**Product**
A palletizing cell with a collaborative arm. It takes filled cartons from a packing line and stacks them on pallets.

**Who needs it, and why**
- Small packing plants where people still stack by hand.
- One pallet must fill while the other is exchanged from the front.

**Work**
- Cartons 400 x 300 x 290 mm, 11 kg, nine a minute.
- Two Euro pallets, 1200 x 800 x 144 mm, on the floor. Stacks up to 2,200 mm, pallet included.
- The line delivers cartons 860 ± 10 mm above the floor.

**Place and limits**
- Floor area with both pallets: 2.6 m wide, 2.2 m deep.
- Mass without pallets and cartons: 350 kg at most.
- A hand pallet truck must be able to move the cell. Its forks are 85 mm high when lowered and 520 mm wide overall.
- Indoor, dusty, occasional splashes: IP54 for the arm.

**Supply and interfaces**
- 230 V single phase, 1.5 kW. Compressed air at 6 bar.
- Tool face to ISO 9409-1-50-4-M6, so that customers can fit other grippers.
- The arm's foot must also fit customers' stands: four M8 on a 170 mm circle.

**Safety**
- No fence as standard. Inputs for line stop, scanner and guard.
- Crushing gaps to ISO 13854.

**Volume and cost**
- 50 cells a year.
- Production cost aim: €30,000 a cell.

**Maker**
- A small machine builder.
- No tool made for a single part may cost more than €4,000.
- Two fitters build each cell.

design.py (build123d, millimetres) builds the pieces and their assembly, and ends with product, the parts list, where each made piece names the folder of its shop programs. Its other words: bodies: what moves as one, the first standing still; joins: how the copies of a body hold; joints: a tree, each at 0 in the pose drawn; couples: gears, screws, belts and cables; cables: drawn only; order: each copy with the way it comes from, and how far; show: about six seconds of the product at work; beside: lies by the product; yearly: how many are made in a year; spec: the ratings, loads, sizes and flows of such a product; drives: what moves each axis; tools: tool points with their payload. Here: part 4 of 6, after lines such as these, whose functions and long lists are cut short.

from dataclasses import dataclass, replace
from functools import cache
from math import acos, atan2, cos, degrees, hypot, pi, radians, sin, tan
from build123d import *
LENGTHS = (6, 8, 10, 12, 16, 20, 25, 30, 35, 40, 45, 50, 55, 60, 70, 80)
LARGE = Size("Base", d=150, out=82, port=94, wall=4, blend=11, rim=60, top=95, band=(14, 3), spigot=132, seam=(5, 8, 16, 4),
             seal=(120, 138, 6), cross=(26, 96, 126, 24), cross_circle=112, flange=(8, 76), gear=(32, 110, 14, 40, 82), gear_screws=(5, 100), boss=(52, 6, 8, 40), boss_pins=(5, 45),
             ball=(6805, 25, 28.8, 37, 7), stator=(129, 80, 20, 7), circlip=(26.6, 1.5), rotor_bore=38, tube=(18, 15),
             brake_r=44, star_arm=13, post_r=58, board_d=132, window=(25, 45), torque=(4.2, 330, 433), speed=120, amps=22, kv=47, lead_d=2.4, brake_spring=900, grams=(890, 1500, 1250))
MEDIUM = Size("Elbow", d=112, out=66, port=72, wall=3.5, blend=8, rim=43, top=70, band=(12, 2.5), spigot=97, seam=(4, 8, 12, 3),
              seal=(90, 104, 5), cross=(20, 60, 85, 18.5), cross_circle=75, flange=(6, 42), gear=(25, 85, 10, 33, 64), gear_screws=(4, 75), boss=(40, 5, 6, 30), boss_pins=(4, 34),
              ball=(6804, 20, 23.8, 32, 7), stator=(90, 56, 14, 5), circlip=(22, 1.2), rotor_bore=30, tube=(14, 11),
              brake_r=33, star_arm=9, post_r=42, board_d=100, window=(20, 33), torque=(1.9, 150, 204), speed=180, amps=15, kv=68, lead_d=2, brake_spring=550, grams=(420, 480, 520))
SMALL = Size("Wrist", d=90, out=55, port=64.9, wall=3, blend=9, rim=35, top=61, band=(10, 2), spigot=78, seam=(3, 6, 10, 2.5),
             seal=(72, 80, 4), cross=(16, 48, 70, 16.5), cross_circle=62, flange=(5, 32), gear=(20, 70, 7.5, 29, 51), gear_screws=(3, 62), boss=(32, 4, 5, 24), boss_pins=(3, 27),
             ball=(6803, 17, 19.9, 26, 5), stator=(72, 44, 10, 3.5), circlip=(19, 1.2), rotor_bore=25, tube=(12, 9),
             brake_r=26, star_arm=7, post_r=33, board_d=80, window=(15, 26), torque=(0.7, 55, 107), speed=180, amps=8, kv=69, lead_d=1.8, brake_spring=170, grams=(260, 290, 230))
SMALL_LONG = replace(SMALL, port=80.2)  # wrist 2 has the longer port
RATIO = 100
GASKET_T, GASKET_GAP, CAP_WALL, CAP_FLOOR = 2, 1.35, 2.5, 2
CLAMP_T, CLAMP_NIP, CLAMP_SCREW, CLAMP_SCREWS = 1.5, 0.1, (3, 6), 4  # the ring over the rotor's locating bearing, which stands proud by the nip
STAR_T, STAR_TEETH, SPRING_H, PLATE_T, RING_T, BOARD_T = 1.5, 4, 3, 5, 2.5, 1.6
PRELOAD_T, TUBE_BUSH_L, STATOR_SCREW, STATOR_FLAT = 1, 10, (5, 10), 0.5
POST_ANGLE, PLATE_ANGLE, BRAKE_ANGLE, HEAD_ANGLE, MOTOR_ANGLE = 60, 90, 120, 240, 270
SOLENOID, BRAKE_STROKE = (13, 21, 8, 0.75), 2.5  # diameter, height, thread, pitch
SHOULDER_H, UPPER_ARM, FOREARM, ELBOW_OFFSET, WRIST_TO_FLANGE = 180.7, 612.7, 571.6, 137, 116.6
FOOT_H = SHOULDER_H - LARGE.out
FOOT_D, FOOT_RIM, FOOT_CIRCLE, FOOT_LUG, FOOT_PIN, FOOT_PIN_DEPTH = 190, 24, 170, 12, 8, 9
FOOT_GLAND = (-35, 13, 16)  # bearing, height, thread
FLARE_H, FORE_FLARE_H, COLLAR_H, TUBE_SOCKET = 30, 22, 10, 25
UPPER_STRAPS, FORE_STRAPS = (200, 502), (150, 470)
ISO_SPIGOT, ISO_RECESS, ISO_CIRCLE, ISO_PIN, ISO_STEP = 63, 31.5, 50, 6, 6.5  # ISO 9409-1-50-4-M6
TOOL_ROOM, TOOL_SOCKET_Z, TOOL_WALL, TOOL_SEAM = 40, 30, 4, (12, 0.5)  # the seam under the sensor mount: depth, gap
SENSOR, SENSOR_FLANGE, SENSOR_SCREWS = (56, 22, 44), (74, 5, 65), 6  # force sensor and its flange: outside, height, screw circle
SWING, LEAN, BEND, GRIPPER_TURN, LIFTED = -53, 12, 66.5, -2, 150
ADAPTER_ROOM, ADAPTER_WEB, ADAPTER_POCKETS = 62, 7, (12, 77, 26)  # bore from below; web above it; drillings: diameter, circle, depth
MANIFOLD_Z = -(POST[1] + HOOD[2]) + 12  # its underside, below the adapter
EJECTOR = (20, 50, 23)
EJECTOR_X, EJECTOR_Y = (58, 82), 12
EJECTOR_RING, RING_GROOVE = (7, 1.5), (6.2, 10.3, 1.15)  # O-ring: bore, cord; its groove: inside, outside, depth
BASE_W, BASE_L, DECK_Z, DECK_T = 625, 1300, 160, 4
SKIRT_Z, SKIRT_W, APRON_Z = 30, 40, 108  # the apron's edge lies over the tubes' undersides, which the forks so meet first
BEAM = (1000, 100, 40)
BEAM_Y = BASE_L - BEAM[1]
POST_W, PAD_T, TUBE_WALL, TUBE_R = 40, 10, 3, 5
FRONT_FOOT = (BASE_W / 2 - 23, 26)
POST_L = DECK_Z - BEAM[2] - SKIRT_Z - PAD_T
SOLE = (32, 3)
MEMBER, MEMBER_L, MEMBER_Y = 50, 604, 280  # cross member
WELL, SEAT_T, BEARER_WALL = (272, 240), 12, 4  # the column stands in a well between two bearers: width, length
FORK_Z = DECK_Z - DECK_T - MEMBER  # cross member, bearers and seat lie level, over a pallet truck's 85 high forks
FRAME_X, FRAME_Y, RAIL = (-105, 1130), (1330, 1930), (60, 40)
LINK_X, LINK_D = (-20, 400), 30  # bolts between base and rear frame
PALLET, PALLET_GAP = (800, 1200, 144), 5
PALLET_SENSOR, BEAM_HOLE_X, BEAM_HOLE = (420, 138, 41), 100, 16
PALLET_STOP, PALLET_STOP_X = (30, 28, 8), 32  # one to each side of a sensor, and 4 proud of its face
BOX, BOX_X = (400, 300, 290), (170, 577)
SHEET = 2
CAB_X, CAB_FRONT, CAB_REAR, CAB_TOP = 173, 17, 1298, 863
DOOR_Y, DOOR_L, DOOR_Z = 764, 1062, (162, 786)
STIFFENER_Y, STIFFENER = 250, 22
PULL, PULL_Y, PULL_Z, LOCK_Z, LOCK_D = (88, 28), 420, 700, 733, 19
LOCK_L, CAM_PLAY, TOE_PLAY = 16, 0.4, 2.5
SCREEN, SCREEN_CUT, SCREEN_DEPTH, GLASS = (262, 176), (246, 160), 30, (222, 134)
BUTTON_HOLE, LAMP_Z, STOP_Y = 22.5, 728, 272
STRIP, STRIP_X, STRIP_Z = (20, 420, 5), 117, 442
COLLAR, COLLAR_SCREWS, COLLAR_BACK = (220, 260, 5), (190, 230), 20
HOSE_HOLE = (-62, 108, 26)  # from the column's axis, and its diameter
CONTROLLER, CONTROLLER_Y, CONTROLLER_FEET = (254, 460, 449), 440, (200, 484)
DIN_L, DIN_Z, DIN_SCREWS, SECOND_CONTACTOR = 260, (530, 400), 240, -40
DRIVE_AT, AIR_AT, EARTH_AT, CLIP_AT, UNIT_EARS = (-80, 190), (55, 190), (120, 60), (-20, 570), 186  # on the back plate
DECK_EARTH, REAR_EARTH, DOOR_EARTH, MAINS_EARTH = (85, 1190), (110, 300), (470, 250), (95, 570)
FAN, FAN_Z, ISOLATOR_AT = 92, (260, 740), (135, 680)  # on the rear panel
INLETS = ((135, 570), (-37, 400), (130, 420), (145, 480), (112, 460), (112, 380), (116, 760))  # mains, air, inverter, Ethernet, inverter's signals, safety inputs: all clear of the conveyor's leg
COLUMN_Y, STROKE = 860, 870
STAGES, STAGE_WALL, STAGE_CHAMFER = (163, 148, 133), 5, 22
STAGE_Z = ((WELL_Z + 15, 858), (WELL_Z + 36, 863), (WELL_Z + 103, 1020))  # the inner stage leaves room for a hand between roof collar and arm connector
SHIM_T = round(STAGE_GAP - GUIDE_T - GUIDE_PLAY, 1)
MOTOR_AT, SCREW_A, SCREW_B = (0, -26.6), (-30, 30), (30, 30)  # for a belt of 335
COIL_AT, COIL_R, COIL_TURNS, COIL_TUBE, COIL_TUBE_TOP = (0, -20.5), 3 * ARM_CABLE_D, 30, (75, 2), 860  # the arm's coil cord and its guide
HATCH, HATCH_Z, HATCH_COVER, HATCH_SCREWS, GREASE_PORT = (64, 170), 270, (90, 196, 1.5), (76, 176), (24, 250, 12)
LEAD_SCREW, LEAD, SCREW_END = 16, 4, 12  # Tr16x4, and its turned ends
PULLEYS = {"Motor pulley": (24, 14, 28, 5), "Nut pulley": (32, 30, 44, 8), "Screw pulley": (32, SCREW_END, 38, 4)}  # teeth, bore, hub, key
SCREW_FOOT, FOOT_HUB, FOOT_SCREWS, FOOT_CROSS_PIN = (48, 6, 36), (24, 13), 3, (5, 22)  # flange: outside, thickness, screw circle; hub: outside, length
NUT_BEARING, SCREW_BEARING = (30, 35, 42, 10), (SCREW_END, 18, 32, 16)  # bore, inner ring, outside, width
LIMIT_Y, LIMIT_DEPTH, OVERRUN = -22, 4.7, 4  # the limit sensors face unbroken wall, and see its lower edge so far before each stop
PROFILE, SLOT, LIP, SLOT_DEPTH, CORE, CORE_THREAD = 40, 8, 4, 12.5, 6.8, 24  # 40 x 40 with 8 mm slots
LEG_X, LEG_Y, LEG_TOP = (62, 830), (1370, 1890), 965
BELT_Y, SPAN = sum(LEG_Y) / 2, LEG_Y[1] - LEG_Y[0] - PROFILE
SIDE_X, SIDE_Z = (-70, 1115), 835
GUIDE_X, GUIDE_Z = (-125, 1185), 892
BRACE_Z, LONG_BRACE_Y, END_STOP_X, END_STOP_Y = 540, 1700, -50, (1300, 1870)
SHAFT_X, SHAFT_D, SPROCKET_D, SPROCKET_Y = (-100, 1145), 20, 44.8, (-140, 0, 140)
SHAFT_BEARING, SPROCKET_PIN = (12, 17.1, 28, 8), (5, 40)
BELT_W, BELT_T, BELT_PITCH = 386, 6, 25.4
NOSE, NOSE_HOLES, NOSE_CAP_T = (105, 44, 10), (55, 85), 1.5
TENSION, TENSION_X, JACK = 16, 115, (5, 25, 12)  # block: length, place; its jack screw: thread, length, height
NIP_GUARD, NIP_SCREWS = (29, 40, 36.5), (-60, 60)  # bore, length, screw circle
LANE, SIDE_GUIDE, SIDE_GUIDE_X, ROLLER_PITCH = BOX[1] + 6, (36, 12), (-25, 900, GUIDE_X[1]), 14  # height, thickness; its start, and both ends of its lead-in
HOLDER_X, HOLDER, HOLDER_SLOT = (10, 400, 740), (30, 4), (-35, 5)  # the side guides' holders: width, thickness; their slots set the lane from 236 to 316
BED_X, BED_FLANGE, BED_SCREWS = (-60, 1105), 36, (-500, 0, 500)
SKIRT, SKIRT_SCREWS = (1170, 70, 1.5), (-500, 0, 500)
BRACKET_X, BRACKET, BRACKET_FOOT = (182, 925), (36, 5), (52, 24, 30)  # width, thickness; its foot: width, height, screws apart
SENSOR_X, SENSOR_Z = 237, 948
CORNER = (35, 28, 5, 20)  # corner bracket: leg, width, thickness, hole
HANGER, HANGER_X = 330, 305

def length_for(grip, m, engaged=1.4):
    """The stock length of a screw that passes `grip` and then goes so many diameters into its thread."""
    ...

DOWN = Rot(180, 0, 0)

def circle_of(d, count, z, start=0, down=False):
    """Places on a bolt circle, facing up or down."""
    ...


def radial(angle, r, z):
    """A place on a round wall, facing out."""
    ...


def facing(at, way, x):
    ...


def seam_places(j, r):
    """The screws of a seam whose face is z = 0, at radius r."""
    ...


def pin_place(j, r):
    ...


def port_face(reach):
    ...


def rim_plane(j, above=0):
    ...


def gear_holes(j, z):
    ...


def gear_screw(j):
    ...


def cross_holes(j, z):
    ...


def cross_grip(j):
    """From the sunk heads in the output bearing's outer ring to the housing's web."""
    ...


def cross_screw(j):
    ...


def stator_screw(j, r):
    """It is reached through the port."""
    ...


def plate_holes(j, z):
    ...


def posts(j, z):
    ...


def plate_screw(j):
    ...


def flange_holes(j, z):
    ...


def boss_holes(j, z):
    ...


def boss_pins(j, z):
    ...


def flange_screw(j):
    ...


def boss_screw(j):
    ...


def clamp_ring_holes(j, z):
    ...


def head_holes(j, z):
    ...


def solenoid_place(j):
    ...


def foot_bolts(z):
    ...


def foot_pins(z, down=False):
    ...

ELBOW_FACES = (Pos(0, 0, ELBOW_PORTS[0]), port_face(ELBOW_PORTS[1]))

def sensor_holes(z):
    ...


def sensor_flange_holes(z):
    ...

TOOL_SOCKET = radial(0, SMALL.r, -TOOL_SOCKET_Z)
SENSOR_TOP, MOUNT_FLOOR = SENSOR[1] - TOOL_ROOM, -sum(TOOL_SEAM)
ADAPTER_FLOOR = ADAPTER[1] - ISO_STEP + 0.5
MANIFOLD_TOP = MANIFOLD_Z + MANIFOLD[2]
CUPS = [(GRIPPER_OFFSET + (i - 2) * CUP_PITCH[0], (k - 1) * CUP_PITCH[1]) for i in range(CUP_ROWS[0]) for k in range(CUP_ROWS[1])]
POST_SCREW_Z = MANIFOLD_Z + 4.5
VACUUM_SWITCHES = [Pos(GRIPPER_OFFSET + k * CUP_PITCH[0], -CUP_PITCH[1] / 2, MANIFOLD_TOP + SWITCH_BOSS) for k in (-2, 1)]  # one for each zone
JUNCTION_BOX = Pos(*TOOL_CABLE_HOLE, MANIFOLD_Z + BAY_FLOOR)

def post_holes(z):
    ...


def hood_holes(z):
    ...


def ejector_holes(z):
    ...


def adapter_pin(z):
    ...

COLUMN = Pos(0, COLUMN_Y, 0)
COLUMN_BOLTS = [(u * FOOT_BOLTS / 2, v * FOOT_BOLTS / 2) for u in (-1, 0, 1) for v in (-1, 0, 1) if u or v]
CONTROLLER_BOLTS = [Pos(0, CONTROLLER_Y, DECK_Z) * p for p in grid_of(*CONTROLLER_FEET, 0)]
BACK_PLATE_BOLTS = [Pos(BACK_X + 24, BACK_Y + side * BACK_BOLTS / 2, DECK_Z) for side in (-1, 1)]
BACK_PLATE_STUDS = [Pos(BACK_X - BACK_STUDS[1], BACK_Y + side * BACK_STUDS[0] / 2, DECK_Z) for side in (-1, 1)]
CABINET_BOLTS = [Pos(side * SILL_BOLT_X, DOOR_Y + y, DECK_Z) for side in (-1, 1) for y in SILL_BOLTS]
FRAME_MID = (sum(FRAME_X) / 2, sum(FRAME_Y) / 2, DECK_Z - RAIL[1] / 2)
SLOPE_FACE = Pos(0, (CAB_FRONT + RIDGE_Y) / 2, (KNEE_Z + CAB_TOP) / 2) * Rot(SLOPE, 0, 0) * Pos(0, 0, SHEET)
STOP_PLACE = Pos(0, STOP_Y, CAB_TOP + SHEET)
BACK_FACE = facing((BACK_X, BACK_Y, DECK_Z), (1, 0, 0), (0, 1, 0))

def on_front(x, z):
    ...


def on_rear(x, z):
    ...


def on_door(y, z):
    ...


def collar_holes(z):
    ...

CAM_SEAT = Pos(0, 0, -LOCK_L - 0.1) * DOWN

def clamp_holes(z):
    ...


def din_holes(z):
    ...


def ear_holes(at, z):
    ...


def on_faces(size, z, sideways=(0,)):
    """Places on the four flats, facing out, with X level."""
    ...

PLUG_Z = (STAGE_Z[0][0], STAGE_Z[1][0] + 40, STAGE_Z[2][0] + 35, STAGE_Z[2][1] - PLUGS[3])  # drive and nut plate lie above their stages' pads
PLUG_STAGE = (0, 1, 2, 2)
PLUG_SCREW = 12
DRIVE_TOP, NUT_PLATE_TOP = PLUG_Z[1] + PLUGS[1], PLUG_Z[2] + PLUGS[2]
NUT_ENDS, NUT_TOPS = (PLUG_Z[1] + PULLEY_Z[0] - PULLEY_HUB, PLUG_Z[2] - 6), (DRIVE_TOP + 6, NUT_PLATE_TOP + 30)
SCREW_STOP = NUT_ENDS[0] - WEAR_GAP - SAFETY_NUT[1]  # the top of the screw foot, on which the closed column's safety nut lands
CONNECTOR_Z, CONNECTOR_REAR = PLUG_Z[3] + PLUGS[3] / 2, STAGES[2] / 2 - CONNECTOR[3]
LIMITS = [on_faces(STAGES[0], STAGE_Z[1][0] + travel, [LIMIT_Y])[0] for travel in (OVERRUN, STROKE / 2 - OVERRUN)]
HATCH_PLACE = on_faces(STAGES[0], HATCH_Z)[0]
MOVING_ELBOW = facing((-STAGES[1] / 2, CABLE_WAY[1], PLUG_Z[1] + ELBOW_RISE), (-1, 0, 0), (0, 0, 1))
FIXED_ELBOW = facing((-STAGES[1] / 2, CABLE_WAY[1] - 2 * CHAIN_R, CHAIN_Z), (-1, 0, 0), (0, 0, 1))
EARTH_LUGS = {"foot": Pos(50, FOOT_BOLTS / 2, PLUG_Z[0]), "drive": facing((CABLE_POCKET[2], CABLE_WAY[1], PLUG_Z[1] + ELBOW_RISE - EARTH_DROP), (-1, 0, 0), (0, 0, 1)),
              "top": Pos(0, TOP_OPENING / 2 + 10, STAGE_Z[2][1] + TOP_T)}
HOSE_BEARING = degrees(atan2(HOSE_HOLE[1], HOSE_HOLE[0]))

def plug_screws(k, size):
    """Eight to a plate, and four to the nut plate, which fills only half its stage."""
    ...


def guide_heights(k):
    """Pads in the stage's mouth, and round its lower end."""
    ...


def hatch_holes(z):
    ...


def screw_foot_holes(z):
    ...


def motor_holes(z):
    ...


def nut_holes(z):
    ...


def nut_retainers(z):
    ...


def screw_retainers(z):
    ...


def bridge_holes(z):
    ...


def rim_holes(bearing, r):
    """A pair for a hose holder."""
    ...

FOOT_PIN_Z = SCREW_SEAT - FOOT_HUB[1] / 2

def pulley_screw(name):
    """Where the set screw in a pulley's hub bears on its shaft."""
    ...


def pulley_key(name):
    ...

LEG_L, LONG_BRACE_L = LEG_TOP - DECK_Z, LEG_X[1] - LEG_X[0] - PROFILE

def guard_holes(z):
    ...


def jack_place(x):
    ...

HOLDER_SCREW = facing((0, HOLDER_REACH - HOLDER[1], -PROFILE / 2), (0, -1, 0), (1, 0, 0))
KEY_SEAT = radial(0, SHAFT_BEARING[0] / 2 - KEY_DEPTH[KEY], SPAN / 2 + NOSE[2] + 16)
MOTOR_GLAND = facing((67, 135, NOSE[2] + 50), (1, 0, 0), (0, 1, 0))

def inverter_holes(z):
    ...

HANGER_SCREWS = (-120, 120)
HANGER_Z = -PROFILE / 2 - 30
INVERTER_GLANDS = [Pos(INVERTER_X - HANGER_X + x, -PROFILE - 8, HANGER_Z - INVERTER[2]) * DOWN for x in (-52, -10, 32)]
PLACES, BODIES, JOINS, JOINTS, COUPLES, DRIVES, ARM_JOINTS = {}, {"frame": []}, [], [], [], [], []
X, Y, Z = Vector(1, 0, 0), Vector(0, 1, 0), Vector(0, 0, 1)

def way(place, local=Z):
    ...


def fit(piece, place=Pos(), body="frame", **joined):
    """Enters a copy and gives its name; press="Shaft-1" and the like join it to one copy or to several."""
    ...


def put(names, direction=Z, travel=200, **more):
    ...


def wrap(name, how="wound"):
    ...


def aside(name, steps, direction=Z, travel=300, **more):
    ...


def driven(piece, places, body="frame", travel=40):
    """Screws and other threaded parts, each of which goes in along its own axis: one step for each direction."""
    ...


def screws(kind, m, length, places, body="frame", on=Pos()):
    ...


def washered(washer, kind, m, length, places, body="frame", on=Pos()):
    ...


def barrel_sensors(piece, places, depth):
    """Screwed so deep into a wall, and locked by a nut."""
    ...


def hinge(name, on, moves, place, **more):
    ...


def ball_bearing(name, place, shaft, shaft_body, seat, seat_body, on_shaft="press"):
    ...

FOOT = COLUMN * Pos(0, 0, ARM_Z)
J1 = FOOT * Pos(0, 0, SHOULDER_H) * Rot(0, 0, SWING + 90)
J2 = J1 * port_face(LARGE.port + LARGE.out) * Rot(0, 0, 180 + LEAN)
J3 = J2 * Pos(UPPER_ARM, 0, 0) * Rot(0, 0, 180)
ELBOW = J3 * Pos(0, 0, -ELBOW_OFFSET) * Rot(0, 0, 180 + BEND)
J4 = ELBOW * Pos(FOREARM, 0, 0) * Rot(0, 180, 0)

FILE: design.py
J5 = J4 * Pos(0, 0, -SMALL.out - SMALL_LONG.port) * Rot(0, 0, 90 + LEAN + BEND) * Rot(0, -90, 0)
J6 = J5 * Pos(0, 0, -SMALL.out - SMALL.port) * Rot(0, 0, -90) * Rot(0, -90, 0)
GRIPPER = Pos(J6.position) * Rot(0, 0, GRIPPER_TURN) * Pos(0, 0, -WRIST_TO_FLANGE - ADAPTER_FLOOR)
TOOL = Pos(J6.position) * Rot(0, 0, GRIPPER_TURN - 45) * Pos(0, 0, -SMALL.out)


def seam_pin(j, face, body, spigot):
    place = face * pin_place(j, j.r - j.band[1] - 0.2) * DOWN
    return put(fit(f"Dowel {j.seam[3]:g}x{j.seam[2]}", place, body, press=spigot), -way(place), 25)

def seam(j, face, body):
    """Screws and band of the seam at this port's face."""
    steps = screws("Countersunk", j.seam[0], j.seam[2], seam_places(j, j.r - j.band[1]), body, face)
    return steps + wrap(fit(f"{j.name} seam band", face, body), "opened")  # a closed ring, stretched over the joint


def joint(name, j, at, face, housing, link, output, turned):
    """One joint, built on the bench and left open. Its housing is at `at` in the body `link`; its output fits the port `face` of the body `output`."""
    n, up, out, rotor = j.name, way(at), face * Pos(0, 0, j.out), f"{name} rotor"
    own = lambda piece, place=Pos(), **joined: fit(f"{n} {piece}", at * place, link, **joined)
    spins = lambda piece, **joined: fit(f"{n} {piece}", at, rotor, **joined)
    turns = lambda piece, **joined: fit(f"{n} {piece}", out, output, **joined)

    flange, flexspline, inner_ring, m = turns("output flange"), turns("flexspline"), turns("output inner ring"), j.gear_screws[0]
    tube = turns("wire tube", glue=flange)
    pins = [fit(f"Dowel {j.boss_pins[0]}x{2 * j.boss[1]}", out * p, output, press=inner_ring) for p in boss_pins(j, j.cross_z - j.boss[1])]
    hub = put(flange, up) + seam_pin(j, face, output, flange) + put(tube, up, 40) + put(turns("cable bush", press=flange), -up, 30)
    steps = put(housing, up) + aside(f"{name} bearing", put([inner_ring, own("output outer ring")], up) + put(pins, up, 20), -up, 60)
    steps += screws("Cap", m, cross_screw(j), cross_holes(j, j.cross_z - cross_grip(j)), link, at) + put(own("lip seal", press=housing), -up, 20)
    steps += aside(f"{name} flange", hub + put(fit(f"{n} slide ring", face, output), up, 150), -up, 160)
    steps += screws("Cap", j.flange[0], flange_screw(j), flange_holes(j, j.dish_z), output, out)
    steps += put(flexspline, up, 140) + screws("Cap", j.boss[2], boss_screw(j), boss_holes(j, j.cross_z + j.boss[1]), output, out)
    steps += put(turns("V-ring", press=tube), up, 130)

    shaft, cover, plate = spins("rotor shaft"), own("gear cover"), own("rear plate")
    magnets, generator = spins("rotor", glue=shaft), spins("wave generator", press=shaft)
    bearing = lambda z, seat, on_shaft: ball_bearing(f"Bearing {j.ball[0]}", at * Pos(0, 0, z), shaft, rotor, seat, link, on_shaft)
    motor = put(cover, up) + put(bearing(j.front_z, cover, "press"), up, 20)
    motor += put(own("bearing clamp"), up, 10) + screws("Button", *CLAMP_SCREW, clamp_ring_holes(j, j.cover_top + CLAMP_T), link, at)
    motor += put(shaft, up, 40) + put(generator, -up, 30) + put(magnets, up, 70) + put(spins("tube bush", press=shaft), up, 20)

    stator, star, spring = own("stator"), fit(f"{n} brake star", at, f"{name} brake"), spins("wave spring")
    steps += put(own("circular spline"), up, 130) + aside(f"{name} motor", motor, up, 130) + screws("Cap", m, gear_screw(j), gear_holes(j, j.cover_top - m), link, at)
    steps += put(stator, up, 100) + screws("Set", *STATOR_SCREW, [stator_screw(j, j.stator[0] / 2 - STATOR_FLAT + STATOR_SCREW[1])], link, at)
    steps += put(spring, up, 70) + put(star, up, 70) + put(spins("snap ring", snap=shaft), up, 70)
    # Rear bearing and motor encoder slide on by hand, with medium-strength anaerobic retaining compound: the shaft now hangs in its front bearing alone.
    steps += put(bearing(j.rear_z, [], "glue"), up, 70) + put(own("preload washer"), up, 70) + put(plate, up, 70) + screws("Cap", 3, plate_screw(j), plate_holes(j, j.deck_top), link, at)
    steps += put(spins("motor encoder", glue=shaft), up, 50) + put(turns("output encoder", press=tube), up, 50)
    steps += put(fit("Read head", at * Rot(0, 0, HEAD_ANGLE) * Pos(j.ring_d / 2, 0, j.deck_top), link), up, 50)
    steps += screws("Cap", 2.5, 6, head_holes(j, j.deck_top + 2), link, at)
    solenoid = [fit("Brake solenoid", at * solenoid_place(j), link), fit("Brake pin", at * solenoid_place(j), f"{name} brake pin")]
    steps += put(solenoid, up, 40)
    steps += driven(f"Spacer M3x{j.spacers[0]}", [at * p for p in posts(j, j.deck_top)], link)
    steps += put(own("drive board", Pos(0, 0, j.board_z)), up, 50)
    steps += driven(f"Spacer M3x{j.spacers[1]}", [at * p for p in posts(j, j.board_z + BOARD_T)], link)

    # The two lowest joints stand on their outputs; the others carry theirs.
    upright = j is LARGE
    hinge(name, *((output, link) if upright else (link, output)), at, range=[-360 - turned, 360 - turned])
    hinge(rotor, link, rotor, at)
    hinge(f"{name} brake", rotor, f"{name} brake", at, holds_by=[spring, star])
    JOINTS.append({"name": f"{name} brake pin", "type": "slide", "on": link, "moves": f"{name} brake pin", "at": list((at * solenoid_place(j)).position), "axis": list(up),
                   "range": [-BRAKE_STROKE, 0], "holds_by": solenoid})  # current holds the pin up, and a spring drops it
    COUPLES.append({"follows": rotor, "drive": name, "ratio": RATIO if upright else -RATIO, "between": [generator, flexspline], "unit": True})
    DRIVES.append({"joint": name, "by": [stator, magnets], "rated": j.torque[1], "peak": j.torque[2], "speed": j.speed, "brake": True})
    ARM_JOINTS.append((j, at, out, link, output))
    return steps


def close_joints():
    """Each loom is led through hub, port and window as the links go on, with its crimped contacts bare. They click into their plugs at the boards, and only then do the caps go on."""
    steps = []
    for j, at, _, link, _ in ARM_JOINTS:
        steps += put(fit(f"{j.name} cap gasket", at * rim_plane(j).location, link), way(at), 60) + put(fit(f"{j.name} cap", at, link), way(at), 60)
        steps += washered("Nylon washer M3", "Cap", 3, 8, posts(j, j.boss_z + CAP_FLOOR), link, at)
    return steps


def tube_link(name, body, sizes, start, end, rise, straps):
    """A tube with its flare and collar bonded in, from one port face to the next. A jig holds their pins in line while the glue sets."""
    tube = fit(f"{name} tube", start * Pos(0, 0, rise), body)
    steps = put(tube)
    for piece, j, face in zip(("flare", "collar"), sizes, (start, end)):
        fitting = fit(f"{name} {piece}", face, body, glue=tube)
        steps += put(fitting, -way(face), 40) + seam_pin(j, face, body, fitting)
    for place in straps:
        steps += wrap(fit(f"{name} strap", place, body, tie=tube))
    return aside(name.lower() + " tube", steps, way(start), 40)


def lay_arm():
    steps = put(fit("Arm foot", FOOT, "inner stage"), Z, 40) + screws("Cap", 8, 25, foot_bolts(FOOT_LUG), "inner stage", FOOT)
    steps += driven("Gland M16", [FOOT * radial(FOOT_GLAND[0], FOOT_D / 2, FOOT_GLAND[1])], "inner stage")

    face, housing = FOOT * Pos(0, 0, FOOT_H), fit("Base housing", J1, "shoulder link")
    steps += aside("base joint", joint("base", LARGE, J1, face, housing, "shoulder link", "inner stage", SWING), Z, 40) + seam(LARGE, face, "inner stage")

    face, housing = J1 * port_face(LARGE.port), fit("Base housing", J2, "upper arm")
    steps += aside("shoulder joint", joint("shoulder", LARGE, J2, face, housing, "upper arm", "shoulder link", LEAN - 90), way(face), 40) + seam(LARGE, face, "shoulder link")

    face = J2 * port_face(LARGE.port)
    steps += tube_link("Upper arm", "upper arm", (LARGE, MEDIUM), face, J3 * port_face(MEDIUM.port), FLARE_H, [J2 * port_face(x) for x in UPPER_STRAPS]) + seam(LARGE, face, "upper arm")

    face, housing, elbow = J3 * port_face(MEDIUM.port), fit("Elbow housing", J3, "upper arm"), fit("Forearm elbow", ELBOW, "forearm")
    steps += aside("elbow joint", joint("elbow", MEDIUM, J3, ELBOW * ELBOW_FACES[0], housing, "upper arm", "forearm", BEND), -way(face), 40) + seam(MEDIUM, face, "upper arm")
    steps += put(elbow, -way(J3), 40) + seam(MEDIUM, ELBOW * ELBOW_FACES[0], "forearm")

    face = ELBOW * ELBOW_FACES[1]
    steps += tube_link("Forearm", "forearm", (MEDIUM, SMALL), face, J4 * port_face(SMALL.port), FORE_FLARE_H, [ELBOW * port_face(x) for x in FORE_STRAPS]) + seam(MEDIUM, face, "forearm")

    wrists = (("wrist 1", J4, SMALL.port, "Wrist housing", "forearm", -LEAN - BEND), ("wrist 2", J5, SMALL_LONG.port, "Wrist 2 housing", "wrist 1 link", -90),
              ("wrist 3", J6, SMALL.port, "Wrist housing", "wrist 2 link", 0))
    ports = [(at * port_face(reach), body) for _, at, reach, _, body, _ in wrists] + [(TOOL, "tool")]
    for (name, at, _, piece, body, turned), (face, _), (output_face, output) in zip(wrists, ports, ports[1:]):
        housing = fit(piece, at, body)
        steps += aside(f"{name} joint", joint(name, SMALL, at, output_face, housing, body, output, turned), -way(face), 30) + seam(SMALL, face, body)

    tool = put(fit("Tool flange", TOOL, "tool")) + put(fit("Force sensor", TOOL * Pos(0, 0, -TOOL_ROOM), "tool"), Z, 50)
    tool += screws("Cap", 4, 12, sensor_flange_holes(SENSOR_FLANGE[1] - TOOL_ROOM), "tool", TOOL) + driven("Tool socket", [TOOL * TOOL_SOCKET], "tool")
    tool += put(fit("Sensor mount", TOOL, "tool"), Z, 30) + screws("Cap", 4, 12, sensor_holes(MOUNT_FLOOR), "tool", TOOL)
    steps += aside("tool flange", tool, -Z, 30) + seam(SMALL, TOOL, "tool")
    return steps + wrap(fit("Sensor lip", TOOL, "tool", glue="Tool flange-1"), "opened") + close_joints()


FITTINGS = [Pos(x, -EJECTOR_Y, MANIFOLD_TOP + EJECTOR[2]) for x in EJECTOR_X]


def lay_gripper():
    on = lambda piece, place=Pos(), **joined: fit(piece, GRIPPER * place, "tool", **joined)
    steps = put(on("Dowel 6x12", adapter_pin(ADAPTER_FLOOR - 6), press="Tool flange-1"), -Z, 20) + put(on("Tool adapter"), -Z, 30)
    steps += screws("Cap", 6, 16, circle_of(ISO_CIRCLE, 4, ADAPTER_FLOOR - ADAPTER_WEB, 0, True), "tool", GRIPPER)
    manifold = on("Gripper manifold")
    body = put(manifold) + put([on("Threaded insert", Pos(x, y, MANIFOLD_Z) * DOWN, press=manifold) for x, y in CUPS], -Z, 20)  # knurled, and set with heat
    body += put([on("Ejector O-ring", Pos(x, 0, MANIFOLD_TOP + RING_GROOVE[2] / 2)) for x in EJECTOR_X], Z, 80) + put([on("Ejector", Pos(x, 0, MANIFOLD_TOP)) for x in EJECTOR_X], Z, 80)
    body += driven("Tapping screw 2.9x13", [GRIPPER * p for p in ejector_holes(MANIFOLD_TOP + 3)], "tool") + driven("Vacuum switch", [GRIPPER * p for p in VACUUM_SWITCHES], "tool")
    body += put(on("Junction box", JUNCTION_BOX, glue=manifold), Z, 80) + put(on("Gripper hood"), Z, 90) + driven("Tapping screw 4.2x25", [GRIPPER * p for p in hood_holes(MANIFOLD_Z)], "tool")
    body += driven("Hose fitting", [GRIPPER * p for p in FITTINGS], "tool")
    body += driven("Compression limiter", [GRIPPER * p for p in post_holes(POST_SCREW_Z)], "tool", 60)
    steps += aside("gripper", body, -Z, 30) + screws("Cap", 6, length_for(-POST_SCREW_Z, 6), post_holes(POST_SCREW_Z), "tool", GRIPPER)
    return steps + put([on("Suction cup", Pos(x, y, MANIFOLD_Z)) for x, y in CUPS], -Z, 30)


# ---- column

MIDDLE, INNER = COLUMN * Pos(0, 0, LIFTED / 2), COLUMN * Pos(0, 0, LIFTED)
STAGE_PLACES = ((COLUMN, "frame"), (MIDDLE, "middle stage"), (INNER, "inner stage"))


def stage_screws(k):
    place, body = STAGE_PLACES[PLUG_STAGE[k]]
    return screws("Countersunk", 5, PLUG_SCREW, plug_screws(k, STAGES[PLUG_STAGE[k]]), body, place)


def padded_stage(k, piece):
    place, body = STAGE_PLACES[k]
    tube = fit(piece, place, body)
    mouth, foot = guide_heights(k)
    pads = [p for z in mouth for p in on_faces(STAGES[k] - 2 * STAGE_WALL, z)] + [p * DOWN for z in foot for p in on_faces(STAGES[k], z)]
    steps = put(tube)
    for pad in pads:  # the pegs hold a pad only until the next stage shuts it in
        steps += put(fit("Pad shim", place * pad, body), -way(pad), 10) + put(fit("Guide pad", place * pad * Pos(0, 0, -SHIM_T), body, press=tube), -way(pad), 10)
    if mouth:
        steps += put(fit(piece.replace("stage", "wiper"), place, body, glue=tube), Z, 20)
    return aside(piece.lower(), steps, Z, 1150)


def lay_column():
    at_motor, at_a, at_b = (MIDDLE * Pos(*at) for at in (MOTOR_AT, SCREW_A, SCREW_B))
    shafts = (("lift motor", at_motor), ("lift nut", at_a), ("lift screw", at_b))
    plate, motor, shaft = fit("Drive plate", MIDDLE, "middle stage"), fit("Lift motor", at_motor, "middle stage"), fit("Lift motor shaft", at_motor, "lift motor")
    nut, screw = fit("Turning nut", at_a, "lift nut"), fit("Turning screw", at_b, "lift screw")
    standing, flange_nut = fit("Standing screw", COLUMN * Pos(*SCREW_A)), fit("Flange nut", INNER * Pos(*SCREW_B), "inner stage")
    foot = fit("Screw foot", COLUMN * Pos(*SCREW_A))
    pin = fit("Dowel {}x{}".format(*FOOT_CROSS_PIN), COLUMN * Pos(*SCREW_A) * radial(90, -FOOT_CROSS_PIN[1] / 2, FOOT_PIN_Z), press=[foot, standing])
    pulleys = [fit(piece, place, body) for piece, (body, place) in zip(PULLEYS, shafts)]
    belt, bridge = fit("Lift belt", MIDDLE, "middle stage"), fit("Cable bridge", MIDDLE, "middle stage")
    safety = [fit("Right-hand safety nut", at_a * Pos(0, 0, NUT_ENDS[0]), "lift nut"), fit("Left-hand safety nut", INNER * Pos(*SCREW_B, NUT_ENDS[1]), "inner stage")]
    keys = [fit(key, place * pulley_key(name), body) for key, name, (body, place) in zip(("Motor key", "Nut key", "Parallel key"), PULLEYS, shafts)]
    collars = [fit("Right-hand stop collar", COLUMN * Pos(*SCREW_A, NUT_TOPS[0] + STROKE / 2), clamp=standing),
               fit("Left-hand stop collar", at_b * Pos(0, 0, NUT_TOPS[1] + STROKE / 2), "lift screw", clamp=screw)]

    # Each bearing is held both ways: with the arm stretched out, the guides' friction can exceed the weight, and the screws pull the stages down.
    drive = put(plate) + driven("Earth lug", [MIDDLE * EARTH_LUGS["drive"]], "middle stage", 50)
    drive += put(ball_bearing("Nut bearing", at_a * Pos(0, 0, PLUG_Z[1]), nut, "lift nut", plate, "middle stage"), -Z, 20)
    drive += put(ball_bearing("Screw bearing", at_b * Pos(0, 0, DRIVE_TOP - SCREW_BEARING[3]), screw, "lift screw", plate, "middle stage"), Z, 30)
    drive += washered("Wide washer M4", "Button", 4, 8, nut_retainers(PLUG_Z[1]) + screw_retainers(DRIVE_TOP), "middle stage", MIDDLE)
    drive += put([motor, shaft], Z, 60) + washered("Washer M5", "Cap", 5, 16, motor_holes(PLUG_Z[1]), "middle stage", MIDDLE)
    drive += put([screw, flange_nut, safety[1]], Z, 70) + put(fit("Screw retaining ring", at_b, "lift screw", snap=screw), -Z, 50)
    drive += put([nut, standing, safety[0]], -Z, 420) + put(fit("Nut retaining ring", at_a, "lift nut", snap=nut), Z, 400)
    drive += put(keys, Y, 10) + put(pulleys, -Z, 200) + wrap(belt)  # an endless belt, which goes on together with the motor's pulley
    for name, (body, place) in zip(PULLEYS, shafts):
        drive += screws("Set", 4, 6, [pulley_screw(name) * Pos(0, 0, 6)], body, place)
        hinge(body, "middle stage", body, place * Pos(0, 0, PLUG_Z[1]))
    drive += put(foot, -Z, 25) + put(pin, Y, 30)
    drive += put(bridge, Z, 300) + washered("Wide washer M4", "Button", 4, 12, bridge_holes(DRIVE_TOP + 4), "middle stage", MIDDLE)
    drive += put(fit("Nut plate", INNER, "inner stage"), Z, 500)
    drive += [{"put": [fit("Cap screw M5x16", INNER * p, "inner stage") for p in nut_holes(NUT_ENDS[1])], "path": [[0, 0, -25], [80, 80, 0]]}]
    drive += put(collars, Z, 30) + put(fit("Coil tube", MIDDLE * Pos(*COIL_AT), "middle stage", glue=bridge), Z, 30)
    steps = put(fit("Foot plate", COLUMN)) + driven("Earth lug", [COLUMN * EARTH_LUGS["foot"]]) + aside("lift drive", drive, Z, 40)
    steps += screws("Cap", 5, 16, screw_foot_holes(SCREW_STOP), on=COLUMN * Pos(*SCREW_A))
    for k, piece in ((2, "Inner stage"), (1, "Middle stage"), (0, "Outer stage")):
        steps += padded_stage(k, piece) + stage_screws(k)

    # A right-hand and a left-hand Tr16x4 screw on one belt, both self-locking, lift the middle and the inner stage equally: together 870 mm at 75 mm/s.
    # At full lift, with the carton over the far corner, they bear 1150 N of weight and 1360 N of the pads' friction.
    # The gearmotor's 4.9 N m at 750 rpm become 6.3 N m at 560 rpm on the screws, which at 33% give 3270 N.
    travel = [-LIFTED / 2, (STROKE - LIFTED) / 2]
    JOINTS.append({"name": "lift", "type": "slide", "on": "frame", "moves": "middle stage", "at": [0, COLUMN_Y, STAGE_Z[0][1]], "axis": [0, 0, 1], "range": travel})
    JOINTS.append({"name": "upper lift", "type": "slide", "on": "middle stage", "moves": "inner stage", "at": [0, COLUMN_Y, STAGE_Z[1][1] + LIFTED / 2], "axis": [0, 0, 1], "range": travel})
    COUPLES.append({"follows": "lift nut", "drive": "lift", "ratio": 360 / LEAD, "between": [nut, standing], "unit": True})
    COUPLES.append({"follows": "lift motor", "drive": "lift nut", "between": [pulleys[0], pulleys[1]], "belt": belt})
    COUPLES.append({"follows": "lift screw", "drive": "lift nut", "between": [pulleys[2], pulleys[1]], "belt": belt})
    COUPLES.append({"follows": "upper lift", "drive": "lift screw", "ratio": LEAD / 360, "between": [flange_nut, screw], "unit": True, "left": True})
    DRIVES.append({"joint": "lift", "by": [motor, shaft], "rated": 3000, "peak": 6000, "speed": 37.5, "brake": True})
    steps += barrel_sensors("Proximity sensor", [COLUMN * p for p in LIMITS], LIMIT_DEPTH)
    steps += put(fit("Hatch cover", COLUMN * HATCH_PLACE), X, 20) + screws("Button", 4, 6, hatch_holes(HATCH_COVER[2]), on=COLUMN)
    steps = aside("column", steps, Z, 150) + driven("Cap screw M8x25", [COLUMN * Pos(x, y, PLUG_Z[0]) for x, y in COLUMN_BOLTS], travel=1200)
    return steps + driven("Chain elbow", [MIDDLE * MOVING_ELBOW], "middle stage") + driven("Chain elbow", [COLUMN * FIXED_ELBOW])


def lay_column_top():
    steps = put(fit("Roof collar", COLUMN * Pos(0, 0, CAB_TOP + SHEET)), Z, 450) + screws("Button", 4, 10, collar_holes(CAB_TOP + SHEET + COLLAR[2]), on=COLUMN)
    steps += wrap(fit("Hose grommet", COLUMN * Pos(*HOSE_HOLE[:2], CAB_TOP + SHEET + COLLAR[2])), "opened")  # grommets are squeezed into their holes
    plate = fit("Top plate", INNER, "inner stage")
    top = put(plate) + put(fit("Hose holder", INNER, "inner stage"), way(Rot(0, 0, HOSE_BEARING), X), 30)
    top += screws("Button", 4, 10, rim_holes(HOSE_BEARING, FOOT_D / 2 + 3.5), "inner stage", INNER)
    steps += aside("top plate", top, Z, 40) + stage_screws(3) + driven("Arm connector", [INNER * on_faces(STAGES[2], CONNECTOR_Z)[0]], "inner stage")
    steps += driven("Earth lug", [INNER * EARTH_LUGS["top"]], "inner stage")
    return steps + put([fit("Dowel 8x20", FOOT * p, "inner stage", press=plate) for p in foot_pins(-12)], Z, 25)


# ---- base and rear frame

UPRIGHT = Rot(0, -90, 0)
BEHIND = Pos(0, 0, -SHEET) * DOWN  # the far side of a sheet
DOORS = [Pos(0, DOOR_Y, 0) * Rot(0, 0, turn) for turn in (0, 180)]
EARTH_STUDS = {"deck": Pos(*DECK_EARTH, DECK_Z), "back plate": BACK_FACE * Pos(*EARTH_AT), "cabinet": on_rear(*REAR_EARTH) * BEHIND, "mains": on_rear(*MAINS_EARTH) * BEHIND,
               "door 1": DOORS[0] * on_door(*DOOR_EARTH) * BEHIND, "door 2": DOORS[1] * on_door(-DOOR_EARTH[0], DOOR_EARTH[1]) * BEHIND}


def legs_under(host, spots):
    """Posts with their tapped pads, welded under a tube."""
    steps, names = [], []
    for (x, y), hosts in zip(spots, host):
        names.append(fit("Post", Pos(x, y, SKIRT_Z + PAD_T + POST_L / 2) * UPRIGHT, weld=hosts))
        steps += put(names[-1], -Z, 40) + put(fit("Post pad", Pos(x, y, SKIRT_Z), weld=names[-1]), -Z, 20)
    return steps, names


def feet(spots):
    steps = []
    for x, y in spots:
        foot = fit("Levelling foot", Pos(x, y, 0))
        steps += aside(f"foot at {x:g} {y:g}", put(foot) + put(fit("Foot sole", Pos(x, y, SOLE[1]), glue=foot), -Z, 10) + put(fit("Nut M10", Pos(x, y, SKIRT_Z - 8.4)), Z, 60), -Z, 60)
    return steps


def lay_base():
    deck, beam_z, member_z = fit("Deck"), DECK_Z - BEAM[2] / 2, FORK_Z + MEMBER / 2
    member = fit("Cross member", Pos(0, MEMBER_Y, member_z), weld=deck)
    bearers = [fit("Bearer", COLUMN * Pos(0, side * (WELL[1] + MEMBER) / 2, member_z), weld=deck) for side in (-1, 1)]
    walls = [fit("Well side", COLUMN * facing((side * WELL[0] / 2, 0, member_z + SEAT_T / 2), side * X, Y), weld=[deck, *bearers]) for side in (-1, 1)]
    steps = put(deck) + put([member, *bearers], -Y, 1100) + put(walls, -Z) + put(fit("Column seat", COLUMN * Pos(0, 0, FORK_Z), weld=bearers + walls), -Z)
    steps += put(fit("Chain lug", COLUMN * FIXED_ELBOW, weld=deck), Z, 20)
    steps += put([fit("Clinch nut M6", p * Pos(0, 0, -DECK_T) * DOWN, press=deck) for p in CONTROLLER_BOLTS + BACK_PLATE_BOLTS + CABINET_BOLTS], -Z)
    steps += put(fit("Earth stud", EARTH_STUDS["deck"], weld=deck), Z, 20)
    front = [(side * FRONT_FOOT[0], FRONT_FOOT[1]) for side in (-1, 1)]
    steps += put([fit("Weld nut M10", Pos(x, y, SKIRT_Z + DECK_T), weld=deck) for x, y in front], Z, 10)
    beam = fit("Rear beam", Pos(0, BEAM_Y + BEAM[1] / 2, beam_z), weld=deck)
    steps += put(fit("Apron", weld=deck), -Y, 30) + put(beam, Y, 30)
    stops = [facing((side * PALLET_SENSOR[0] + k * PALLET_STOP_X, BEAM_Y, beam_z), -Y, X) for side in (-1, 1) for k in (-1, 1)]
    steps += put([fit("Pallet stop", p, weld=beam) for p in stops], -Y, 20) + put([fit("Weld stud", p, weld=host) for p, host in zip(BACK_PLATE_STUDS, (deck, beam))], Z, 20)
    steps += put([fit("Link boss", facing((x, BASE_L, beam_z), Y, X), weld=beam) for x in LINK_X], Y, 30)
    rear = [(side * (BEAM[0] - POST_W - 12) / 2, BEAM_Y + POST_W / 2 + TUBE_R) for side in (-1, 1)]
    steps += legs_under([beam, beam], rear)[0] + feet(front + rear)
    for side in (-1, 1):
        steps += put(fit("Beam plug", facing((side * BEAM[0] / 2, BEAM_Y + BEAM[1] / 2, beam_z), side * X, Y), press=beam), side * X, 30)
    steps += barrel_sensors("Pallet sensor", [facing((side * PALLET_SENSOR[0], BEAM_Y, PALLET_SENSOR[1]), -Y, X) for side in (-1, 1)], PALLET_SENSOR[2])
    steps += wrap(fit("Cable grommet", Pos(BEAM_HOLE_X, BEAM_Y + BEAM[1] / 2, DECK_Z)), "opened")
    return [{"group": "base", "steps": steps}, {"put": ["@base"]}]


def lay_rear_frame():
    middle, half = Pos(*FRAME_MID), ((FRAME_X[1] - FRAME_X[0] - RAIL[0]) / 2, (FRAME_Y[1] - FRAME_Y[0] - RAIL[0]) / 2)
    rails = [fit("Front rail", middle * Pos(0, -half[1])), fit("Back rail", middle * Rot(0, 0, 180) * Pos(0, -half[1]))]
    steps = put(rails) + put([fit("Leg sleeve", Pos(x, y, DECK_Z), weld=rail) for x in LEG_X for y, rail in zip(LEG_Y, rails)], Z, 50)
    steps += put([fit("Link sleeve", facing((x, FRAME_Y[0] + RAIL[0], FRAME_MID[2]), Y, X), weld=rails[0]) for x in LINK_X], -Y, 70)
    ends = [fit("End rail", middle * Rot(0, 0, turn) * Pos(0, -half[0]), weld=rails) for turn in (-90, 90)]
    inset = POST_W / 2 + 2
    spots = [(x, y) for x in (FRAME_X[0] + inset, FRAME_X[1] - inset) for y in (FRAME_Y[0] + inset, FRAME_Y[1] - inset)]
    legs, names = legs_under([[rail, end] for end in ends for rail in rails], spots)
    gussets = [fit("Gusset", facing((x - POST_W / 2, y - DECK_T / 2 + shift, DECK_Z - RAIL[1]), Y, -X), weld=[rail, post])
               for (x, y), rail, post, shift in zip(spots[2:], rails, names[2:], (-12, 12))]
    return steps + put(ends, Z, 60) + legs + put(gussets, -Z, 100) + feet(spots)


# ---- cabinet

DIN_UNITS = {"Breaker": (0, -106, 36, 88, 72), "Power supply": (0, -58, 56, 124, 120), "Safety relay": (0, -6, 45, 100, 114), "Line interface": (0, 62, 90, 100, 76),
             "Contactor": (1, -90, 45, 80, 86), "Terminal block": (1, 50, 110, 60, 50)}  # rail, place, width, height, depth


HOSE_CLIP = BACK_FACE * Pos(*CLIP_AT) * BEHIND


def switch(piece, place):
    return driven(piece, [place]) + put(fit(f"{piece} contacts", place), -way(place), 120)


def lay_controls():
    steps = put(fit("Arm controller", Pos(0, CONTROLLER_Y, DECK_Z))) + screws("Cap", 6, 12, [p * Pos(0, 0, 3) for p in CONTROLLER_BOLTS])
    rails = [fit("DIN rail", BACK_FACE * Pos(0, y)) for y in DIN_Z]
    sheet = fit("Back plate", BACK_FACE)
    plate = put(sheet) + put([fit("Clinch nut M4", BACK_FACE * p * BEHIND, press=sheet) for p in din_holes(0) + ear_holes(DRIVE_AT, 0) + ear_holes(AIR_AT, 0)], -X, 15)
    plate += put(fit("Earth stud", EARTH_STUDS["back plate"], weld=sheet), X, 20) + put(fit("Hose clip", HOSE_CLIP, glue=sheet), -X, 20)
    plate += put(rails, X, 30) + screws("Button", 4, 6, din_holes(1), on=BACK_FACE)
    plate += put([fit("Lift drive", BACK_FACE * Pos(*DRIVE_AT)), fit("Air unit", BACK_FACE * Pos(*AIR_AT))], X, 30)
    plate += screws("Button", 4, 8, ear_holes(DRIVE_AT, 3) + ear_holes(AIR_AT, 3), on=BACK_FACE)
    units = [(piece, rail, x) for piece, (rail, x, *_) in DIN_UNITS.items()] + [("Contactor", 1, SECOND_CONTACTOR)]
    plate += put([fit(piece, BACK_FACE * Pos(x, DIN_Z[rail]), snap=rails[rail]) for piece, rail, x in units], X, 30)
    return steps + aside("back plate", plate, Z, 50) + screws("Cap", 6, 12, [p * Pos(0, 0, SHEET) for p in BACK_PLATE_BOLTS]) + driven("Nut M6", [p * Pos(0, 0, SHEET) for p in BACK_PLATE_STUDS])

def lay_cabinet():
    roof = fit("Roof")
    rear, top = fit("Rear panel", weld=roof), fit("Console top", weld=roof)
    shell = fit("Console shell", weld=top)
    steps = put(roof) + put([fit("Clinch nut M4", COLUMN * p * DOWN, press=roof) for p in collar_holes(CAB_TOP)], -Z, 15)
    steps += put(top, -Y, 30) + put(shell, -Z, 150) + put(rear, Y, 30) + put([fit("Earth stud", EARTH_STUDS[name], weld=rear) for name in ("cabinet", "mains")], -Y, 20)
    steps += put([fit("Door frame", door, weld=[roof, rear, shell]) for door in DOORS], -Z, 700)
    for side in (-1, 1):
        place = on_front(side * STRIP_X, STRIP_Z) * Pos(0, 0, -SHEET)
        bar = fit("LED bar", place, glue=shell)
        steps += put(bar, Y, 20) + put(fit("Light strip", place, glue=bar), -Y, 20)
    panel = fit("Touch panel", SLOPE_FACE)
    steps += put([panel, fit("Touch glass", SLOPE_FACE, glue=panel)], way(SLOPE_FACE), 50)
    steps += put([fit("Panel clamp", SLOPE_FACE * Rot(0, 0, turn)) for turn in (0, 180)], -way(SLOPE_FACE), 40) + screws("Cap", 4, 10, clamp_holes(-SCREEN_DEPTH - 3), on=SLOPE_FACE)
    steps += switch("Stop button", STOP_PLACE) + switch("Start button", on_front(0, LAMP_Z)) + switch("Isolator", on_rear(*ISOLATOR_AT))
    steps += put([fit("Filter fan", on_rear(0, z), snap=rear) for z in FAN_Z], Y, 45)
    for piece, at in zip(("Gland M16", "Air inlet", "Gland M16", "Gland M16", "Network socket", "Gland M16", "Safety socket"), INLETS):
        steps += driven(piece, [on_rear(*at)]) + put(fit("Thin nut M16", on_rear(*at) * BEHIND), -Y, 120)
    steps = aside("cabinet", steps, Z, 1200)
    for side in (-1, 1):  # each sill's screws come in through its door opening
        bolts = [fit("Cap screw M6x12", p * Pos(0, 0, SHEET)) for p in CABINET_BOLTS if side * p.position.X > 0]
        steps.append({"put": bolts, "path": [[0, 0, 70], [side * 100, 0, 0]]})
    return steps + lay_doors()


def lay_doors():
    """Each door is hooked over its sill, swung shut and locked."""
    steps = []
    for k, place in enumerate(DOORS, 1):
        door, out, lock = fit("Door", place), way(place, X), place * on_door(0, LOCK_Z)
        leaf = put(door) + put([fit("Door stiffener", place * Pos(0, side * STIFFENER_Y - STIFFENER / 2), weld=door) for side in (-1, 1)], -out, 20)
        leaf += put([fit("Flush pull", place * on_door(side * PULL_Y, PULL_Z), snap=door) for side in (-1, 1)], out, 30)
        unit = [fit("Door lock", lock), fit("Lock spindle", lock, f"lock {k}")]
        leaf += put(fit("Earth stud", EARTH_STUDS[f"door {k}"], weld=door), -out, 20) + put(unit, out, 30) + put(fit("Lock nut", lock * BEHIND), -out, 25)
        hinge(f"lock {k}", "frame", f"lock {k}", lock, range=[0, 90], holds_by=unit)
        sill = (place * Pos(CAB_X + SHEET, 0, DOOR_Z[0])).position
        steps += aside(f"door {k}", leaf, Z, 20, turn={"at": list(sill), "axis": list(way(place, Y)), "angle": 3})
        across = (COLUMN * Pos(*HOSE_HOLE[:2])).position - (lock * Pos(0, 0, -50 - LOCK_L * 3 / 4)).position
        for name in (fit("Lock cam", lock, f"lock {k}"), fit("Cap screw M5x10", lock * CAM_SEAT * Pos(0, 0, 2), f"lock {k}")):
            steps.append({"put": [name], "path": [list(out * -50), [0, across.Y, 0], [across.X, 0, 0], [0, 0, 250]]})
    return steps


# ---- conveyor

SIDES = ((LEG_Y[0] + PROFILE, -Y), (LEG_Y[1] - PROFILE, Y))  # each side beam's y, and the way out from the belt
LONG_BRACE = Pos(sum(LEG_X) / 2, LONG_BRACE_Y, BRACE_Z)
HANGER_PLACE = Pos(HANGER_X, LONG_BRACE_Y, BRACE_Z)
PHOTOCELL = facing((SENSOR_X, LEG_Y[0] + PROFILE / 2, SENSOR_Z), -Y, X)
GEARMOTOR_PLACE = facing((SHAFT_X[0], LEG_Y[1] - PROFILE / 2, SIDE_Z), Y, X)


def lay_conveyor():
    """The idler's nose plates slide in their slots to set the belt's slack. The side guides centre each carton; until it lies at the stop."""
    axes, nuts = {}, {}

    def bar(piece, place):
        name = fit(piece, place)
        axes[name], nuts[name] = way(place, X), []
        return name

    def bolt(grip, *spots):
        """Screws into T-nuts. A spot is a profile, a point on its slot, and the way out of that face."""
        places = [facing(at, out, axes[name]) for name, at, out in spots]
        for (name, *_), place in zip(spots, places):
            nuts[name].append(fit("T-nut", place))
        return screws("Button", 6, next(n for n in LENGTHS if n >= grip + 9.5), [p * Pos(0, 0, grip) for p in places])

    def corner(at, along, up, lying, standing):
        at = Vector(at)
        return put(fit("Corner bracket", facing(at, up, along)), (along + up).normalized(), 40) + bolt(CORNER[2], (lying, at + along * CORNER[3], up), (standing, at + up * CORNER[3], along))

    half = PROFILE / 2
    legs = {(x, y): bar("Leg", Pos(x, y, DECK_Z + LEG_L / 2) * UPRIGHT) for x in LEG_X for y in LEG_Y}
    braces = [bar("Cross brace", Pos(x, BELT_Y, BRACE_Z) * Rot(0, 0, 90)) for x in LEG_X]
    long_brace, end_stop = bar("Long brace", LONG_BRACE), bar("End stop", Pos(END_STOP_X, sum(END_STOP_Y) / 2, GUIDE_Z + PROFILE) * Rot(0, 0, 90))
    beams = [bar("Side beam", Pos(sum(SIDE_X) / 2, y, SIDE_Z)) for y, _ in SIDES]
    rails = [bar("Guide rail", Pos(sum(GUIDE_X) / 2, y, GUIDE_Z)) for y, _ in SIDES]

    stand = screws("Cap", 8, 60, [Pos(x, y, DECK_Z - RAIL[1]) * DOWN for x, y in legs])
    bracing = screws("Cap", 8, 60, [facing((x + side * half, LONG_BRACE_Y, BRACE_Z), side * X, Y) for x, side in zip(LEG_X, (-1, 1))])
    for x, brace in zip(LEG_X, braces):
        for y, inward in zip(LEG_Y, (Y, -Y)):
            for up in (Z, -Z):
                bracing += corner(Vector(x, y, BRACE_Z) + (inward + up) * half, inward, up, brace, legs[x, y])
    box = put(fit("Inverter hanger", HANGER_PLACE)) + put(fit("Inverter", HANGER_PLACE), -Z, 30) + screws("Cap", 5, 10, inverter_holes(HANGER_Z + SHEET), on=HANGER_PLACE)
    box += driven("Gland M16", [HANGER_PLACE * p for p in INVERTER_GLANDS])
    bracing += aside("inverter", box, -Y, 150) + bolt(SHEET, *[(long_brace, (HANGER_X + x, LONG_BRACE_Y, BRACE_Z + half), Z) for x in HANGER_SCREWS])

    bed_x, skirt_x = sum(BED_X) / 2, sum(SHAFT_X) / 2
    track = put(fit("Slide bed", Pos(bed_x, BELT_Y, SIDE_Z)), Z, 60)
    fittings, shafts = [], []
    for beam, rail, (y, out), leg_y in zip(beams, rails, SIDES, LEG_Y):
        face = lambda x, z: Vector(x, y, z) + out * half
        track += bolt(SHEET, *[(beam, Vector(bed_x + x, y, SIDE_Z) - out * half, -out) for x in BED_SCREWS])
        for x, along in ((LEG_X[0], X), (LEG_X[1], -X), (LEG_X[1], X)):
            track += corner(face(x, SIDE_Z) + along * half, along, out, beam, legs[x, leg_y])
        track += put(fit("Belt skirt", Pos(skirt_x, y, SIDE_Z - half) * Rot(0, 0, 0 if out.Y < 0 else 180)), -Z, 30)
        track += bolt(SKIRT[2], *[(beam, (skirt_x + x, y, SIDE_Z - half), -Z) for x in SKIRT_SCREWS])
        fittings += put([fit("Rail bracket", facing(face(x, SIDE_Z), out, Z.cross(out))) for x in BRACKET_X], out, 30)
        fittings += bolt(BRACKET[1], *[(name, face(x + u * BRACKET_FOOT[2] / 2, z), out) for x in BRACKET_X for name, u, z in ((beam, -1, SIDE_Z), (beam, 1, SIDE_Z), (rail, 0, GUIDE_Z))])
        holders = [facing((x, y, GUIDE_Z + half), Z, Z.cross(out)) for x in HOLDER_X]
        guide = put(fit("Side guide", facing((0, BELT_Y + out.Y * LANE / 2, GUIDE_Z), -out.Y * Z, X))) + put([fit("Guide holder", p) for p in holders], out, 20)
        guide += screws("Button", 5, 10, [p * HOLDER_SCREW for p in holders])
        fittings += aside(f"guide on {rail.lower()}", guide, Z, 60) + bolt(HOLDER[1], *[(rail, p.position, Z) for p in holders])
    sensor = put(fit("Sensor bracket", PHOTOCELL * Pos(0, SIDE_Z - SENSOR_Z)), -Y, 30) + driven("Photocell", [PHOTOCELL]) + driven("Thin nut M12", [PHOTOCELL * DOWN], travel=20)
    fittings += sensor + bolt(BRACKET[1], *[(name, (SENSOR_X, LEG_Y[0] + half, z), -Y) for name, z in ((beams[0], SIDE_Z), (rails[0], GUIDE_Z))])
    stop = [step for rail, (y, _) in zip(rails, SIDES) for step in corner((END_STOP_X - half, y, GUIDE_Z + half), -X, Z, rail, end_stop)]

    wheels = []
    for x, inward, body in zip(SHAFT_X, (X, -X), ("drive shaft", "idler shaft")):
        place = facing((x, BELT_Y, SIDE_Z), Y, X)
        shaft = fit(body.capitalize(), place, body)
        wheels.append([fit("Sprocket", place * Pos(0, 0, y), body) for y in SPROCKET_Y])
        pins = [fit("Dowel {}x{}".format(*SPROCKET_PIN), place * radial(0, -SPROCKET_PIN[1] / 2, y), body, press=[shaft, wheel]) for y, wheel in zip(SPROCKET_Y, wheels[-1])]
        roller, ends = put(shaft) + put(wheels[-1], Y, 430) + put(pins, X, 50), []
        for beam, (y, out) in zip(beams, SIDES):
            at = Vector(x, y, SIDE_Z) + out * half
            nose, motorised = facing(at, out, inward), body == "drive shaft" and out.Y > 0
            plate = fit("Nose plate", nose)
            roller += put(ball_bearing("Bearing 6001", nose, shaft, body, plate, "frame"), out, 60)
            guarded = put(plate) + put(fit("Nip guard", nose), -out, 20) + screws("Cap", 4, NIP_GUARD[1] + 5, guard_holes(-NIP_GUARD[1]), on=nose)
            ends += aside(plate.lower(), guarded, out, 100)
            if motorised:
                motor = [fit("Conveyor gearmotor", GEARMOTOR_PLACE), fit("Gearmotor output", GEARMOTOR_PLACE, body)]
                ends += put(fit("Parallel key", place * KEY_SEAT, body), X, 15)
                ends += aside("gearmotor", put(motor) + driven("Gland M16", [GEARMOTOR_PLACE * MOTOR_GLAND]), out, 50)
                DRIVES.append({"joint": "conveyor", "by": motor, "rated": 9, "peak": 16, "speed": 550})
            else:
                ends += put(fit("Nose cap", nose, press=plate), out, 10)
            ends += bolt(NOSE[2] + 5 * motorised, *[(beam, at + inward * u, out) for u in NOSE_HOLES])
            if body == "idler shaft":
                block = fit("Tension block", nose * Pos(TENSION_X, 0))
                ends += aside(block.lower(), put(block) + screws("Cap", *JACK[:2], [jack_place(NOSE[0] + JACK[1])], on=nose), out, 30)
                ends += bolt(NOSE[2], (beam, at + inward * TENSION_X, out))
        shafts += aside(body, roller, -inward, 80) + ends
        hinge("conveyor" if body == "drive shaft" else "idler", "frame", body, place)
    belt = fit("Conveyor belt", Pos(skirt_x, BELT_Y, SIDE_Z))
    COUPLES.append({"follows": "idler", "drive": "conveyor", "between": [wheels[1][1], wheels[0][1]], "belt": belt})
    caps = put([fit("Profile cap", Pos(x, y, LEG_TOP), press=leg) for (x, y), leg in legs.items()], Z, 20)
    for x, out in zip(GUIDE_X, (-X, X)):
        caps += put([fit("Rail cap", facing((x, y, GUIDE_Z), out, Y), press=rail) for rail, (y, _) in zip(rails, SIDES)], out, 20)
    for y, out in zip(END_STOP_Y, (-Y, Y)):
        caps += put(fit("Rail cap", facing((END_STOP_X, y, GUIDE_Z + PROFILE), out, X), press=end_stop), out, 20)

    def loaded(names, direction=Z, travel=200):
        """Profiles go in with their T-nuts slid into the slots."""
        return [step for name in names for step in aside(name.lower(), put(name) + put(nuts[name], axes[name], 1400), direction, travel)]

    steps = lay_rear_frame() + loaded(legs.values()) + stand + loaded(braces, X, 60) + loaded([long_brace], Z, 60) + bracing + loaded(beams) + track + shafts + wrap(belt, "opened")
    steps += loaded(rails) + fittings + loaded([end_stop], Z, 60) + stop + caps
    return aside("conveyor", steps, Y, 100) + screws("Cap", 10, 80, [facing((x, FRAME_Y[0] + RAIL[0], FRAME_MID[2]), Y, X) for x in LINK_X])


def lay_work():
    pallets = [fit("Pallet", Pos(side * (BASE_W / 2 + PALLET_GAP + PALLET[0] / 2), BEAM_Y - PALLET_STOP[2] - PALLET[1] / 2, 0)) for side in (-1, 1)]
    cartons = [fit("Carton", Pos(x, BELT_Y, SIDE_Z + SPROCKET_D / 2 + BELT_T), rests="Conveyor belt-1") for x in BOX_X]
    return put(pallets, -Y, 1300) + put(cartons, Z, 200)


ORDER = lay_base() + lay_column() + lay_controls() + lay_cabinet() + lay_column_top() + lay_arm() + lay_gripper() + lay_conveyor() + lay_work()



CABLES = []
BLACK_LEAD, GREY_LEAD, RED_LEAD, BLUE_LEAD, EARTH_LEAD = "black rubber", "grey plastic", "red plastic", "#24367e plastic", "#7ab51d plastic"
LEAD_D, SIGNAL_D, EARTH_D, MAINS_D = 1.2, 3.5, 4, 6
BUS_D, DATA_D = 1.8, 2  # AWG 18, the most that a Micro-Fit crimp takes; the twisted pair
